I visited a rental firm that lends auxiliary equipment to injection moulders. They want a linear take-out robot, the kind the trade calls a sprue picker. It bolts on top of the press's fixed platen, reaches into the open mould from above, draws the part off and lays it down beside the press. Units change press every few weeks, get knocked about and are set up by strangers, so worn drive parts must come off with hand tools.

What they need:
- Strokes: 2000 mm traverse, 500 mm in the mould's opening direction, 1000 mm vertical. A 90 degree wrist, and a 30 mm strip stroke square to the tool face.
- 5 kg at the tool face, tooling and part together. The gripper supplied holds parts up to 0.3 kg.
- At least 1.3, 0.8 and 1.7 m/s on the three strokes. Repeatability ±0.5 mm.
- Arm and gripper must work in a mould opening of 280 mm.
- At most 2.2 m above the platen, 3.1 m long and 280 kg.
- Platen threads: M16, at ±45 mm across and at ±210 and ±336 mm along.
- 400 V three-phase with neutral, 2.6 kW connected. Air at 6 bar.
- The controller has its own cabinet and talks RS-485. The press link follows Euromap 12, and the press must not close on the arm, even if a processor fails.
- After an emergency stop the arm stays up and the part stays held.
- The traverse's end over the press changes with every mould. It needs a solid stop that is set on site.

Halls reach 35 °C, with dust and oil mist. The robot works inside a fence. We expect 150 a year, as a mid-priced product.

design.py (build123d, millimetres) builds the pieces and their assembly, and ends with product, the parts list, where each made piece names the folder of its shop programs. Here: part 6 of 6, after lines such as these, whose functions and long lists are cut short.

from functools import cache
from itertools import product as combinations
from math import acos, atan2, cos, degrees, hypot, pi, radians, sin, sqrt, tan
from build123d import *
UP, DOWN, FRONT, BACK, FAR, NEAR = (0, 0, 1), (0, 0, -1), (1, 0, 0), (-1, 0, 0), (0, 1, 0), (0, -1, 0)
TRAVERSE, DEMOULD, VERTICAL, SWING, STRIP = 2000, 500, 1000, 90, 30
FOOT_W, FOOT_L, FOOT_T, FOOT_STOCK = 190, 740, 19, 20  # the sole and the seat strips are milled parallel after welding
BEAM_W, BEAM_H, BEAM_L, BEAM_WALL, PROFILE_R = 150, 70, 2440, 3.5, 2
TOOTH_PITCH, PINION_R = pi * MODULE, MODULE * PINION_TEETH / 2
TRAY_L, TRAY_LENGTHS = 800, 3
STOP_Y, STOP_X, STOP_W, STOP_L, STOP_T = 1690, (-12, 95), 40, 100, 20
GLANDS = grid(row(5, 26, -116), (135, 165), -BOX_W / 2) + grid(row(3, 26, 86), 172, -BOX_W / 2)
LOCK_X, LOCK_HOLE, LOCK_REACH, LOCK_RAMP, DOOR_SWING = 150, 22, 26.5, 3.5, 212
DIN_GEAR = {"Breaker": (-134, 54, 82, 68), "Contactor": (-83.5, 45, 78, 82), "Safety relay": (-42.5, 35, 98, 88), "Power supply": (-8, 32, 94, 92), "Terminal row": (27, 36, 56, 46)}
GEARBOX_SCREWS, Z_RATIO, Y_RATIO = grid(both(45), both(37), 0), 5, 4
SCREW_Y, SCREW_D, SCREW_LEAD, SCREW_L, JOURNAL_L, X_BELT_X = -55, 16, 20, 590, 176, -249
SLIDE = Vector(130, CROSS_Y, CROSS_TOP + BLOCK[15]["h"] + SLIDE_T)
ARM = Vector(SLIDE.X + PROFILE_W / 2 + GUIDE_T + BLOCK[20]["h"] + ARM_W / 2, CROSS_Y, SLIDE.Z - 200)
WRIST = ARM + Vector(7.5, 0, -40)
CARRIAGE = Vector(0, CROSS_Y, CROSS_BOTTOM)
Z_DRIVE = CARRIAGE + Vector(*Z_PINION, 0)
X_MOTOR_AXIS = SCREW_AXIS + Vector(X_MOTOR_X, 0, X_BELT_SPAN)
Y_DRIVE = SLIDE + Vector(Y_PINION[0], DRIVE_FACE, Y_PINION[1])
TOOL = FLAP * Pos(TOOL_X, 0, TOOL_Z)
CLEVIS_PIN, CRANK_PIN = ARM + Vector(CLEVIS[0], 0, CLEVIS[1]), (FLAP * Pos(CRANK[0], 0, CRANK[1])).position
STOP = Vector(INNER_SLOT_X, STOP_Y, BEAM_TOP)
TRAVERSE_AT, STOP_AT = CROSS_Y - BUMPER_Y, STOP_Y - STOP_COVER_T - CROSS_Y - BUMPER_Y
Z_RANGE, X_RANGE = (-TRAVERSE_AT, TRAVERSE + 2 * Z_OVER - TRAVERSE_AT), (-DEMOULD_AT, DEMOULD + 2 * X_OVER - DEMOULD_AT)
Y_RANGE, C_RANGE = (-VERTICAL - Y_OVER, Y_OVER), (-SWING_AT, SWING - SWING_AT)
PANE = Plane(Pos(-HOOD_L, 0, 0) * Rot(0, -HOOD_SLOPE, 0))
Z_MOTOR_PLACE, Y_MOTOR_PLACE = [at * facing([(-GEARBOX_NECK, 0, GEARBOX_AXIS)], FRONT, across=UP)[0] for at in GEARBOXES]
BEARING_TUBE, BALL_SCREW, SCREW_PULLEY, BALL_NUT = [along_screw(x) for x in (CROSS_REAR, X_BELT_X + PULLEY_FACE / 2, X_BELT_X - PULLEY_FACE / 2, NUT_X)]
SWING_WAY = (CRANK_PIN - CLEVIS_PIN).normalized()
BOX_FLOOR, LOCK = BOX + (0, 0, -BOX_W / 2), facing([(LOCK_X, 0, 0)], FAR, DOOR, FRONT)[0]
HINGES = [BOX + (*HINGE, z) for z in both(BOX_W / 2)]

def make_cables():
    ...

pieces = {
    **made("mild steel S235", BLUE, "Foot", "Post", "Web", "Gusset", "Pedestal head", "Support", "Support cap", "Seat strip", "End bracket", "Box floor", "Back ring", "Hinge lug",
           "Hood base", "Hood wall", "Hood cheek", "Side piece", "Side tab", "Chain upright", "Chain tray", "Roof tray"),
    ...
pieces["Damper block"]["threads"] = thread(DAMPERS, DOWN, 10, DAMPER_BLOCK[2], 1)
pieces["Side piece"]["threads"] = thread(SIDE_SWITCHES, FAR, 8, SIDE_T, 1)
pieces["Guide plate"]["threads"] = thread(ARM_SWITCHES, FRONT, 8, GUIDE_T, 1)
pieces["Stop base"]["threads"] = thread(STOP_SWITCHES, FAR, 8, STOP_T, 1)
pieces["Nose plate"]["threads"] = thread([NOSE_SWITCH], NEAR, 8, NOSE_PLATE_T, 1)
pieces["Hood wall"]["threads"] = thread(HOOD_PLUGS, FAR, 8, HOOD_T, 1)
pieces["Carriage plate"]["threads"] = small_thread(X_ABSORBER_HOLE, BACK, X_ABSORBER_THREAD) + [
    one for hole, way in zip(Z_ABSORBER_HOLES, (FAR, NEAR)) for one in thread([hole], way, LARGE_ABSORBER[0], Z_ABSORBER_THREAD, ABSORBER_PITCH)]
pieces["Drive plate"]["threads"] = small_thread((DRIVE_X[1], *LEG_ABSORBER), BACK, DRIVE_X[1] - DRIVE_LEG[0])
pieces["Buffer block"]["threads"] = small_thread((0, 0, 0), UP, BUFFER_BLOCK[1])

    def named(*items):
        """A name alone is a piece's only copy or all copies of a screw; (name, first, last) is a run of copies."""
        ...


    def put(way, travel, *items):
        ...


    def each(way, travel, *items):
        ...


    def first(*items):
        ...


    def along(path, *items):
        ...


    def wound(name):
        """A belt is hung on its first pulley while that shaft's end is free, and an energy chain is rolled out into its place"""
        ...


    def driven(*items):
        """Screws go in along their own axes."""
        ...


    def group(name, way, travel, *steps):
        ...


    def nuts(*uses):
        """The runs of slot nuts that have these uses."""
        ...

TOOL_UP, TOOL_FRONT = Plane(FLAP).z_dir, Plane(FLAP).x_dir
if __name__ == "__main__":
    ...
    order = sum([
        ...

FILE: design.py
        group("gripper", -TOOL_UP, 30, first("Gripper bar"), put(TOOL_FRONT, 70, "Manifold"), driven("Manifold screw"),
              *[put((0, side, 0), 20, ("Cup stem", k), ("Suction cup", k)) for k, side in enumerate((-1, -1, 1, 1), 1)], put(-TOOL_FRONT, 30, "Tube plug")),
        driven("Gripper screw"), put(FAR, 760, "Long slot nut"),
        group("mould stop", UP, 60, first("Stop base"), put(NEAR, 40, ("End switch", 3, 4)), put(FAR, 30, ("Switch nut", 2, 3))), driven("Stop clamp screw"),
        group("stop cover", UP, 140, first("Stop cover"), put(BACK, 30, ("Stop cheek", 1)), put(FRONT, 30, ("Stop cheek", 2)), put(UP, 30, ("Stop plug", 1, 2)), put(DOWN, 30, ("Stop plug nut", 1, 2))),
        driven("Stop cover screw"),
        group("nose plate", NEAR, 60, first("Nose plate"), put(NEAR, 60, ("End switch", 1)), put(NEAR, 40, ("Switch nut", 1))), driven("Nose plate screw"),
        group("nose", NEAR, 60, first("Nose cover"), put(BACK, 30, ("Nose cheek", 1)), put(FRONT, 30, ("Nose cheek", 2))), driven("Nose cover screw"),
        each(BACK, 160, ("Chain tray", 1, TRAY_LENGTHS)), driven("Tray screw"), put(FAR, 40, "End bracket"), driven("End bracket screw"),
        group("box", UP, 60, first("Box floor"), put(UP, 60, "Box shell"), put(BACK, 30, "Box side"),
              group("box back", NEAR, 30, first("Box back"), put(FAR, 20, "Back ring"), put(FAR, 20, "Back panel")), put(FAR, 30, "Box frame"), put(FAR, 30, ("Hinge lug", 1, 2)),
              put(NEAR, 30, ("Panel standoff", 1, 4)), put(DOWN, 30, ("Gland", 1, len(GLANDS))), put(DOWN, 40, "Fan"), driven("Fan screw"),
              put(FRONT, 30, "Air unit", "Air knob"), driven("Air unit screw"),
              group("panel", FAR, 220, first("Mounting panel"), put(NEAR, 30, ("Board standoff", 1, 4)),
                    put(FAR, 30, ("Servo amplifier", 1, 3), "Line filter", "Braking resistor", "DIN rail", "IO board", "Earth lug"), driven("Switchgear screw", "Board screw", ("Earth stud", 1)),
                    each(BACK, 240, *list(DIN_GEAR)[::-1])),
              driven("Panel screw"), put(DOWN, 40, "Supply socket", "Machine socket"), driven("Socket screw"), along([(0, 0, 20), (-10, 0, 0), (0, 200, 0)], "Outlet mat"),
              put(FRONT, 70, "Stop button collar", "Stop button head"), along([(-50, 0, 0), (0, 150, 0)], ("Panel nut", 1))),
        put(DOWN, 20, ("Toothed washer", 1, 4)), driven("Box screw"), put(FAR, 20, ("Cable bush", 1, 3), ("Earth lug", 2)), driven(("Earth stud", 2)), put(FAR, 330, "Vacuum pump"), driven("Pump screw"),
        group("door", [(-16, 0, 0), (0, 60, 0)], None, first("Door"), put(FAR, 20, "Door stud"), put(NEAR, 20, ("Earth lug", 3)), put(NEAR, 20, "Door stud nut"),
              put(NEAR, 30, "Door gasket"), put(FAR, 40, "Lock body", "Lock insert"), put(NEAR, 40, ("Panel nut", 2)), put(NEAR, 30, "Lock cam"), driven("Lock screw")),
        put(BACK, 30, ("Hinge washer", 1, 2)), put(DOWN, 20, ("Hinge pin", 1)), put(UP, 20, ("Hinge pin", 2)),
        wound("Traverse chain"), driven("Tray link screw", "Carriage link screw"), along([(0, 0, 10), (0, 120, 0)], ("Link nut", 1, 2)),
        each(FRONT, 30, "Chain spacer", "Arm chain plate"), driven("Arm plate screw"),
        group("lid", UP, 60, first("Hood lid"), put(FAR, 15, ("Lid nut", 1, 2)), put(NEAR, 15, ("Lid nut", 3, 4)), put(DOWN, 15, ("Lid nut", 5, 6)), put(-PANE.z_dir, 15, ("Lid nut", 7, 8))),
        driven("Lid screw"), put(PANE.z_dir, 40, "Hood pane"), driven("Pane screw"), put(UP, 30, "Roof tray"), put(UP, 40, "Hose cover"), driven("Hose cover screw"),
        wound("Vertical chain"), driven("Roof link screw", "Arm link screw"), put(UP, 15, ("Link nut", 5, 6)),
    ], [])

    # ------------------------------------------------------------ what moves

    bodies = {
        "frame": named("Foot"),
        "mould stop": named("Stop base", "Stop cover", ("Stop cheek", 1, 2), "Stop cover screw", "Stop clamp screw", "Long slot nut", ("End switch", 3, 4), ("Switch nut", 2, 3),
                            ("Stop plug", 1, 2), ("Stop plug nut", 1, 2)),
        "door": named("Door", "Door gasket", "Lock body", ("Panel nut", 2), "Door stud", ("Earth lug", 3), "Door stud nut"),
        "lock": named("Lock insert", "Lock cam", "Lock screw"),
        "carriage": named(
            ("Large guide block", 1, 4), "Carriage plate", "Carriage block screw", "Gearbox case", ("Gearbox screw", 1, 4), "Traverse stator", "Traverse resolver", ("Gear motor screw", 1, 4),
            ("Large absorber", 1, 2), ("Large absorber nut", 1, 2), ("Small absorber", 1), ("Small absorber nut", 1), "Area bracket", "Area bracket screw", ("End switch", 2), ("Switch nut", 8, 9),
            ("Cross profile", 1, 2), *nuts("cross", "hood", "flags", "tip", "area"), "Cross arm screw", "Flag screw", ("Flag washer", 1, 2), "Nose magnet", "Stop magnet",
            ("Cross slot bar", 1, 2), ("Cross rail", 1, 2), "Cross rail screw",
            "Front plate", "Front plate screw", "Rear plate", "Rear plate screw", "Bearing tube", "Bearing tube screw", ("Screw bearing outer", 1, 2), ("Retainer", 1), ("Retainer screw", 1, 3),
            "Tip bracket", "Tip bracket screw", "Tip bearing outer", ("Hood plug", 1, 3), ("Motor washer", 1, 4), ("Motor nut", 1, 4),
            "Hood base", "Hood wall", "Hood cheek", "Hood screw", "Hood lid", "Lid screw", "Hood pane", "Pane screw", "Motor plate", "Motor plate screw",
            "Demould stator", "Demould resolver", "Demould motor screw", "Demould belt", "Valve island", "Valve screw", ("Distributor", 1, 2), "Distributor screw", "Carriage link screw",
            "Hood chain plate", "Hood plate screw", "Hood link screw", "Traverse chain", "Demould chain", "Roof tray", "Hose cover", "Hose cover screw", "Roof link screw", "Vertical chain",
            ("Link nut", 3, 6), ("Lid nut", 1, 8), ("Wall nut", 1, 2)),
        "traverse pinion": named("Gearbox output", ("Key", 1), ("Pinion", 1), ("End washer", 1), ("End washer screw", 1)),
        "traverse rotor": named("Traverse rotor", "Gearbox input"),
        "ball screw": named("Ball screw", "Screw pulley", ("Pulley set screw", 1), ("Screw bearing inner", 1, 2), "Tip bearing inner", "Sleeve", ("Screw lock nut", 1, 2)),
        "demould rotor": named("Demould rotor", "Demould pulley", ("Pulley set screw", 2)),
        "slide": named(
            ("Small guide block", 1, 4), "Slide plate", "Slide block screw", "Ball nut", "Ball nut screw", "Push arm", "Push arm screw", ("Slide dowel", 1, 4), "Column knee", "Knee foot screw", "Knee screw",
            "Slide cheek", "Cheek foot screw", "Cheek screw", "Column", *nuts("column", "knee"), "Guide plate", "Guide plate screw", ("Large guide block", 5, 6), "Guide block screw",
            "Drive plate", "Drive foot screw", "Drive plate screw", "Vertical gearbox case", "Warning plate", ("Gearbox screw", 5, 8), "Vertical stator", "Vertical brake", "Vertical resolver", ("Gear motor screw", 5, 8),
            ("Buffer block", 1, 2), "Buffer block screw", "Lower buffer screw", ("Small absorber", 2, 4), ("Small absorber nut", 2, 4), "Column cap", "Side plate", "Side plate screw", ("Lead sleeve", 1, 2),
            ("Switch", 1, 4), ("Switch nut", 4, 7), "Side piece", "Side tab", "Side piece screw", "Chain upright", "Slide link screw", "Junction box", "Junction screw"),
        "vertical pinion": named("Vertical gearbox output", ("Key", 2), ("Pinion", 2), ("End washer", 2), ("End washer screw", 2)),
        "vertical rotor": named("Vertical rotor", "Vertical gearbox input"),
        "arm": named(
            "Arm", "Arm rail", "Arm rail screw", "Arm rack", "Arm rack screw", "Arm cap", "Arm cap screw", ("Stop dog", 1, 2), "Dog screw", "Chain spacer", "Arm chain plate", "Arm plate screw", "Arm link screw",
            "Splitter", "Splitter screw", "Cylinder bracket", "Cylinder bracket screw", "Clevis pin", "Fork", "Fork screw", ("Bearing outer", 1, 2), ("Retainer", 2, 3), ("Retainer screw", 4, 9),
            ("Arm flag washer", 1, 3), "Arm flag screw", "Damper block", "Damper block screw", ("Damper dowel", 1, 2), ("Damper", 1, 2), ("Damper nut", 1, 2)),
        "swing barrel": named("Swing barrel", "Swing switch in", "Swing switch out"),
        "swing rod": named("Swing rod"),
        "flap": named("Flap", "Wrist shaft", "Wrist key", ("End washer", 3), ("End washer screw", 3), "Cross pin", "Stop cam", ("Spacer ring", 1, 2), ("Bearing inner", 1, 2), "Crank pin",
                      "Strip rail", "Strip rail screw", "Cylinder foot", "Cylinder foot screw", "Strip barrel", "Strip nut", "Strip switch in", "Strip switch out"),
        "tool": named("Strip rod", ("Small guide block", 5), "Strip slide", "Strip block screw", "Tool plate", "Tool plate screw", ("Tool dowel", 1, 2),
                      "Gripper bar", "Gripper screw", "Tube plug", ("Cup stem", 1, 4), ("Suction cup", 1, 4), "Manifold", "Manifold screw"),
    }

    def joined(how, one, *others):
        return [[named(one)[0], other, how] for other in named(*others)]

    def joint(name, kind, on, moves, at, axis, span=None, **words):
        return dict(name=name, type=kind, on=on, moves=moves, at=tuple(at), axis=tuple(axis), **({"range": span} if span else {}), **words)

    def stop(name, at, one, other):
        return dict(joint=name, at=at, between=named(one, other))

    STOP_RANGE = (-STOP_AT, BEAM_L - STOP_L - STOP_Y)
    PER_MM = degrees(1 / PINION_R)
    GRIPPER_CLEAR = 240  # the gripper is parked under the beam; no catch but the controller makes it leave that place before it swings or passes the pedestal
    # 400 V three-phase with neutral, 10 A: supply socket (its plug is the disconnect), breaker, line filter. From there the contactor feeds the three amplifiers (3 A rated, 9 A peak),
    # and the terminal row the pump (1.1 A), so that the cups keep their part when the drives are cut. The power supply takes one phase and the neutral from the breaker.
    # Amplifiers 1 to 3 drive the traverse (750 W), demould (400 W) and vertical (1 kW) motors by the orange screened 0.75 mm2 chain cables, and read their resolvers by the grey ones;
    # the vertical cable has a 0.34 mm2 pair for the brake (24 V, 0.5 A, switched by amplifier 3). Their DC links are joined, so one resistor (4.7 kW at 750 V) takes all three axes' braking (4.0 kW).
    # RS-485 runs from the machine socket to the board's machine header, from its bus header on to amplifiers 3, 2 and 1, and is terminated at the last.
    # 24 V, 5 A, of which 2.7 are used: from the power supply to the amplifiers' logic, the fan, the safety relay and the IO board (which makes 5 V).
    # The board drives four valves (1 W each) and reads the nose's end switch and the mould stop's two, in series, by cables of their own; four inductive switches, four reed switches, the area switch and the pressure and
    # vacuum switches reach it through the multicore, the two distributors, the junction box and the splitter. The fan carries off the 200 W that the box loses.
    # The stop button and the guard circuit open the safety relay. Its instant contacts give the amplifiers their quick stop (the traverse stands in 0.12 s and 90 mm), vent the air unit,
    # so that the rod lock shuts, and take the supply from the mould relay and from all valves but the vacuum's. After 0.3 s its delayed contacts open both channels of safe torque off,
    # the brake's supply and the contactor's coil, in whose lead the resistor's thermal switch lies too. The contactor's mirror contact must have closed before the relay can be reset.
    # The press may shut only while the board's mould relay is in and, wired in series past the processor, the arm-up switch or the area switch holds a relay of its own.
    # That contact goes to the machine socket; the other Euromap 12 signals run between the controller's cabinet and the press.
    # Racks and pinions run open, and the hood over the belt is not finger-tight: the robot works inside the cell's fence.
    # Panel, door and end bracket each have an earth stud and wire; the motors' and the pump's cables have an earth core.
    cables = make_cables()
    product = {
        "name": "Getecha linear take-out robot",
        "yearly": 150,
        "pieces": pieces,
        "bodies": bodies,
        "joins": sum([
            joined("weld", "Foot", ("Post", 1, 2), "Web", ("Gusset", 1, 2)), joined("weld", "Pedestal head", ("Post", 1, 2), "Web", ("Gusset", 1, 2), "Support"),
            joined("weld", ("Post", 1), "Web", ("Gusset", 1)), joined("weld", ("Post", 2), "Web", ("Gusset", 2)), joined("weld", "Support", ("Support cap", 1, 2), ("Seat strip", 1, 2)),
            joined("weld", "Nose cover", ("Nose cheek", 1, 2)), joined("weld", "Stop cover", ("Stop cheek", 1, 2)),
            joined("weld", "Box shell", "Box side", "Box back", "Box frame", "Box floor"), joined("weld", "Box floor", "Box back"), joined("weld", "Back ring", "Box back", "Back panel"),
            joined("weld", "Box side", "Box back", "Box frame", "Box floor"), joined("weld", "Hood cheek", "Hood base", "Hood wall"),
            joined("weld", "Box frame", "Box floor", ("Hinge lug", 1, 2)), joined("weld", "Hood base", "Hood wall"),
            joined("press", "Box back", ("Panel standoff", 1, 4)), joined("press", "Mounting panel", ("Board standoff", 1, 4)), joined("clamp", "DIN rail", *DIN_GEAR),
            joined("press", ("Hinge lug", 1), ("Hinge pin", 1)), joined("press", ("Hinge lug", 2), ("Hinge pin", 2)), joined("glue", "Door", "Door gasket"), joined("glue", "Box floor", "Outlet mat"),
            joined("glue", "Beam", "Area strip"), joined("glue", "Vertical gearbox case", "Warning plate"), joined("clamp", "Gearbox input", "Traverse rotor"), joined("clamp", "Vertical gearbox input", "Vertical rotor"),
            joined("press", "Column", "Column cap"), joined("snap", "Column", ("Lead sleeve", 1, 2)), joined("press", "Gripper bar", "Tube plug"), joined("press", "Slide plate", ("Slide dowel", 1, 4)),
            joined("snap", "End bracket", ("Cable bush", 1, 3)), joined("press", "Cylinder bracket", "Clevis pin"), joined("press", "Flap", "Crank pin"),
            joined("press", "Stop cam", "Cross pin"), joined("press", "Tool plate", ("Tool dowel", 1, 2)), joined("press", "Damper block", ("Damper dowel", 1, 2)),
            joined("press", "Hood lid", ("Lid nut", 1, 8)), joined("press", "Hood wall", ("Wall nut", 1, 2)), joined("press", "Door", "Door stud"),
            joined("glue", "Carriage plate", "Nose magnet"), joined("glue", ("Cross profile", 2), "Stop magnet"), joined("press", "Ball screw", "Tip bearing inner"),
        ], []),
        "joints": [
            joint("traverse", "slide", "frame", "carriage", CARRIAGE, FAR, Z_RANGE, after={"mould stop": Z_RANGE[1] - STOP_AT, "demould": GRIPPER_CLEAR}),
            joint("demould", "slide", "carriage", "slide", SLIDE, FRONT, X_RANGE),
            joint("vertical", "slide", "slide", "arm", ARM, UP, Y_RANGE),
            joint("wrist", "hinge", "arm", "flap", WRIST, NEAR, C_RANGE, after={"demould": GRIPPER_CLEAR}),
            joint("strip", "slide", "flap", "tool", TOOL.position, -TOOL_UP, (0, STRIP)),
            joint("traverse pinion", "hinge", "carriage", "traverse pinion", Z_DRIVE, UP),
            joint("traverse rotor", "hinge", "carriage", "traverse rotor", Z_MOTOR_PLACE.position, FRONT),
            joint("ball screw", "hinge", "carriage", "ball screw", BALL_SCREW.position, FRONT),
            joint("demould rotor", "hinge", "carriage", "demould rotor", X_MOTOR_AXIS, FRONT),
            joint("vertical pinion", "hinge", "slide", "vertical pinion", Y_DRIVE, FAR),
            joint("vertical rotor", "hinge", "slide", "vertical rotor", Y_MOTOR_PLACE.position, UP),
            joint("swing barrel", "hinge", "arm", "swing barrel", CLEVIS_PIN, NEAR, (-15, 15)),
            joint("swing rod", "slide", "swing barrel", "swing rod", CRANK_PIN, SWING_WAY, (-37, 29)),
            joint("mould stop", "slide", "frame", "mould stop", STOP, FAR, STOP_RANGE, holds_by=named("Stop base", "Beam")),
            joint("lock", "hinge", "door", "lock", LOCK.position, FAR, (0, 90), holds_by=named("Lock insert", "Lock body")),
            joint("door", "hinge", "frame", "door", HINGES[0], UP, (0, DOOR_SWING), after={"lock": 90}, holds_by=named("Lock cam", "Box frame")),
        ],
        "stops": [
            stop("traverse", Z_RANGE[0], ("Large absorber", 1), "Nose plate"), stop("traverse", Z_RANGE[1], ("Large absorber", 2), "Stop cover"),
            stop("demould", X_RANGE[0], "Column", ("Small absorber", 1)), stop("demould", X_RANGE[1], ("Small absorber", 2), "Front plate"),
            stop("vertical", Y_RANGE[1], ("Stop dog", 1), ("Small absorber", 3)), stop("vertical", Y_RANGE[0], ("Stop dog", 2), ("Small absorber", 4)),
            stop("wrist", C_RANGE[0], "Stop cam", ("Damper", 1)), stop("wrist", C_RANGE[1], "Stop cam", ("Damper", 2)),
            stop("strip", 0, "Strip rod", "Strip barrel"), stop("strip", STRIP, "Strip rod", "Strip barrel"),
        ],
        "loops": [{"between": ["swing rod", "flap"], "at": tuple(CRANK_PIN), "axis": FAR}],
        "couples": [
            {"follows": "traverse pinion", "drive": "traverse", "ratio": PER_MM, "between": named(("Pinion", 1), "Traverse rack")},
            {"follows": "traverse rotor", "drive": "traverse pinion", "ratio": Z_RATIO, "between": named("Gearbox input", "Gearbox output"), "unit": True},
            {"follows": "ball screw", "drive": "demould", "ratio": -360 / SCREW_LEAD, "between": named("Ball screw", "Ball nut"), "unit": True},
            {"follows": "demould rotor", "drive": "ball screw", "between": named("Demould pulley", "Screw pulley"), "belt": "Demould belt-1"},
            {"follows": "vertical pinion", "drive": "vertical", "ratio": -PER_MM, "between": named(("Pinion", 2), "Arm rack")},
            {"follows": "vertical rotor", "drive": "vertical pinion", "ratio": Y_RATIO, "between": named("Vertical gearbox input", "Vertical gearbox output"), "unit": True},
        ],
        "drives": [
            {"joint": "traverse", "by": named("Traverse stator", "Traverse rotor"), "rated": 430, "peak": 1000, "speed": 1500},
            {"joint": "demould", "by": named("Demould stator", "Demould rotor"), "rated": 340, "peak": 1000, "speed": 1000},
            {"joint": "vertical", "by": named("Vertical stator", "Vertical rotor"), "rated": 430, "peak": 480, "speed": 1750, "brake": True},  # as the amplifier is set for the gripper supplied; for others it may be set to as much as 850 N
            {"joint": "wrist", "by": named("Swing barrel", "Swing rod"), "rated": 12, "peak": 14, "speed": 150},  # the rod lock holds 27 N m more at both ends
            {"joint": "strip", "by": named("Strip barrel", "Strip rod"), "rated": 140, "peak": 188, "speed": 150},
        ],
        "tools": [{"on": "Tool plate-1", "at": tuple(TOOL.position), "payload_kg": 5}],
        "slings": [["Traverse chain-1", "frame", "carriage"], ["Demould chain-1", "carriage", "slide"], ["Vertical chain-1", "carriage", "arm"]],
        "tolerances": {"together": [["Damper block", "Fork"], ["Slide plate", "Column knee"], ["Slide plate", "Push arm"]]},  # their dowel holes are reamed through both once the screws are tight
        "cables": cables,
        "order": order,
        "show": [
            {"move": {"demould": GRIPPER_CLEAR}, "seconds": 0.3},
            {"move": {"traverse": 500, "demould": 420, "wrist": C_RANGE[1]}, "seconds": 0.8},
            {"move": {"vertical": -850}, "seconds": 0.8},
            {"move": {"strip": STRIP}, "seconds": 0.3},
            {"move": {"strip": 0, "demould": 300}, "seconds": 0.4},
            {"move": {"vertical": 0}, "seconds": 0.8},
            {"move": {"traverse": -800, "wrist": C_RANGE[0]}, "seconds": 1.4},
            {"move": {"vertical": -950}, "seconds": 0.9},
            {"move": {"vertical": 0, "traverse": 0, "wrist": 0}, "seconds": 0.9},
            {"move": {"demould": 0}, "seconds": 0.4},
        ],
        "spec": {"grams": 231000, "volts": 400, "watts": 2600},
        "stands": False,
        "mounted": ["Foot-1"],
        "edge": [1, 0, FOOT_W / 2],
    }
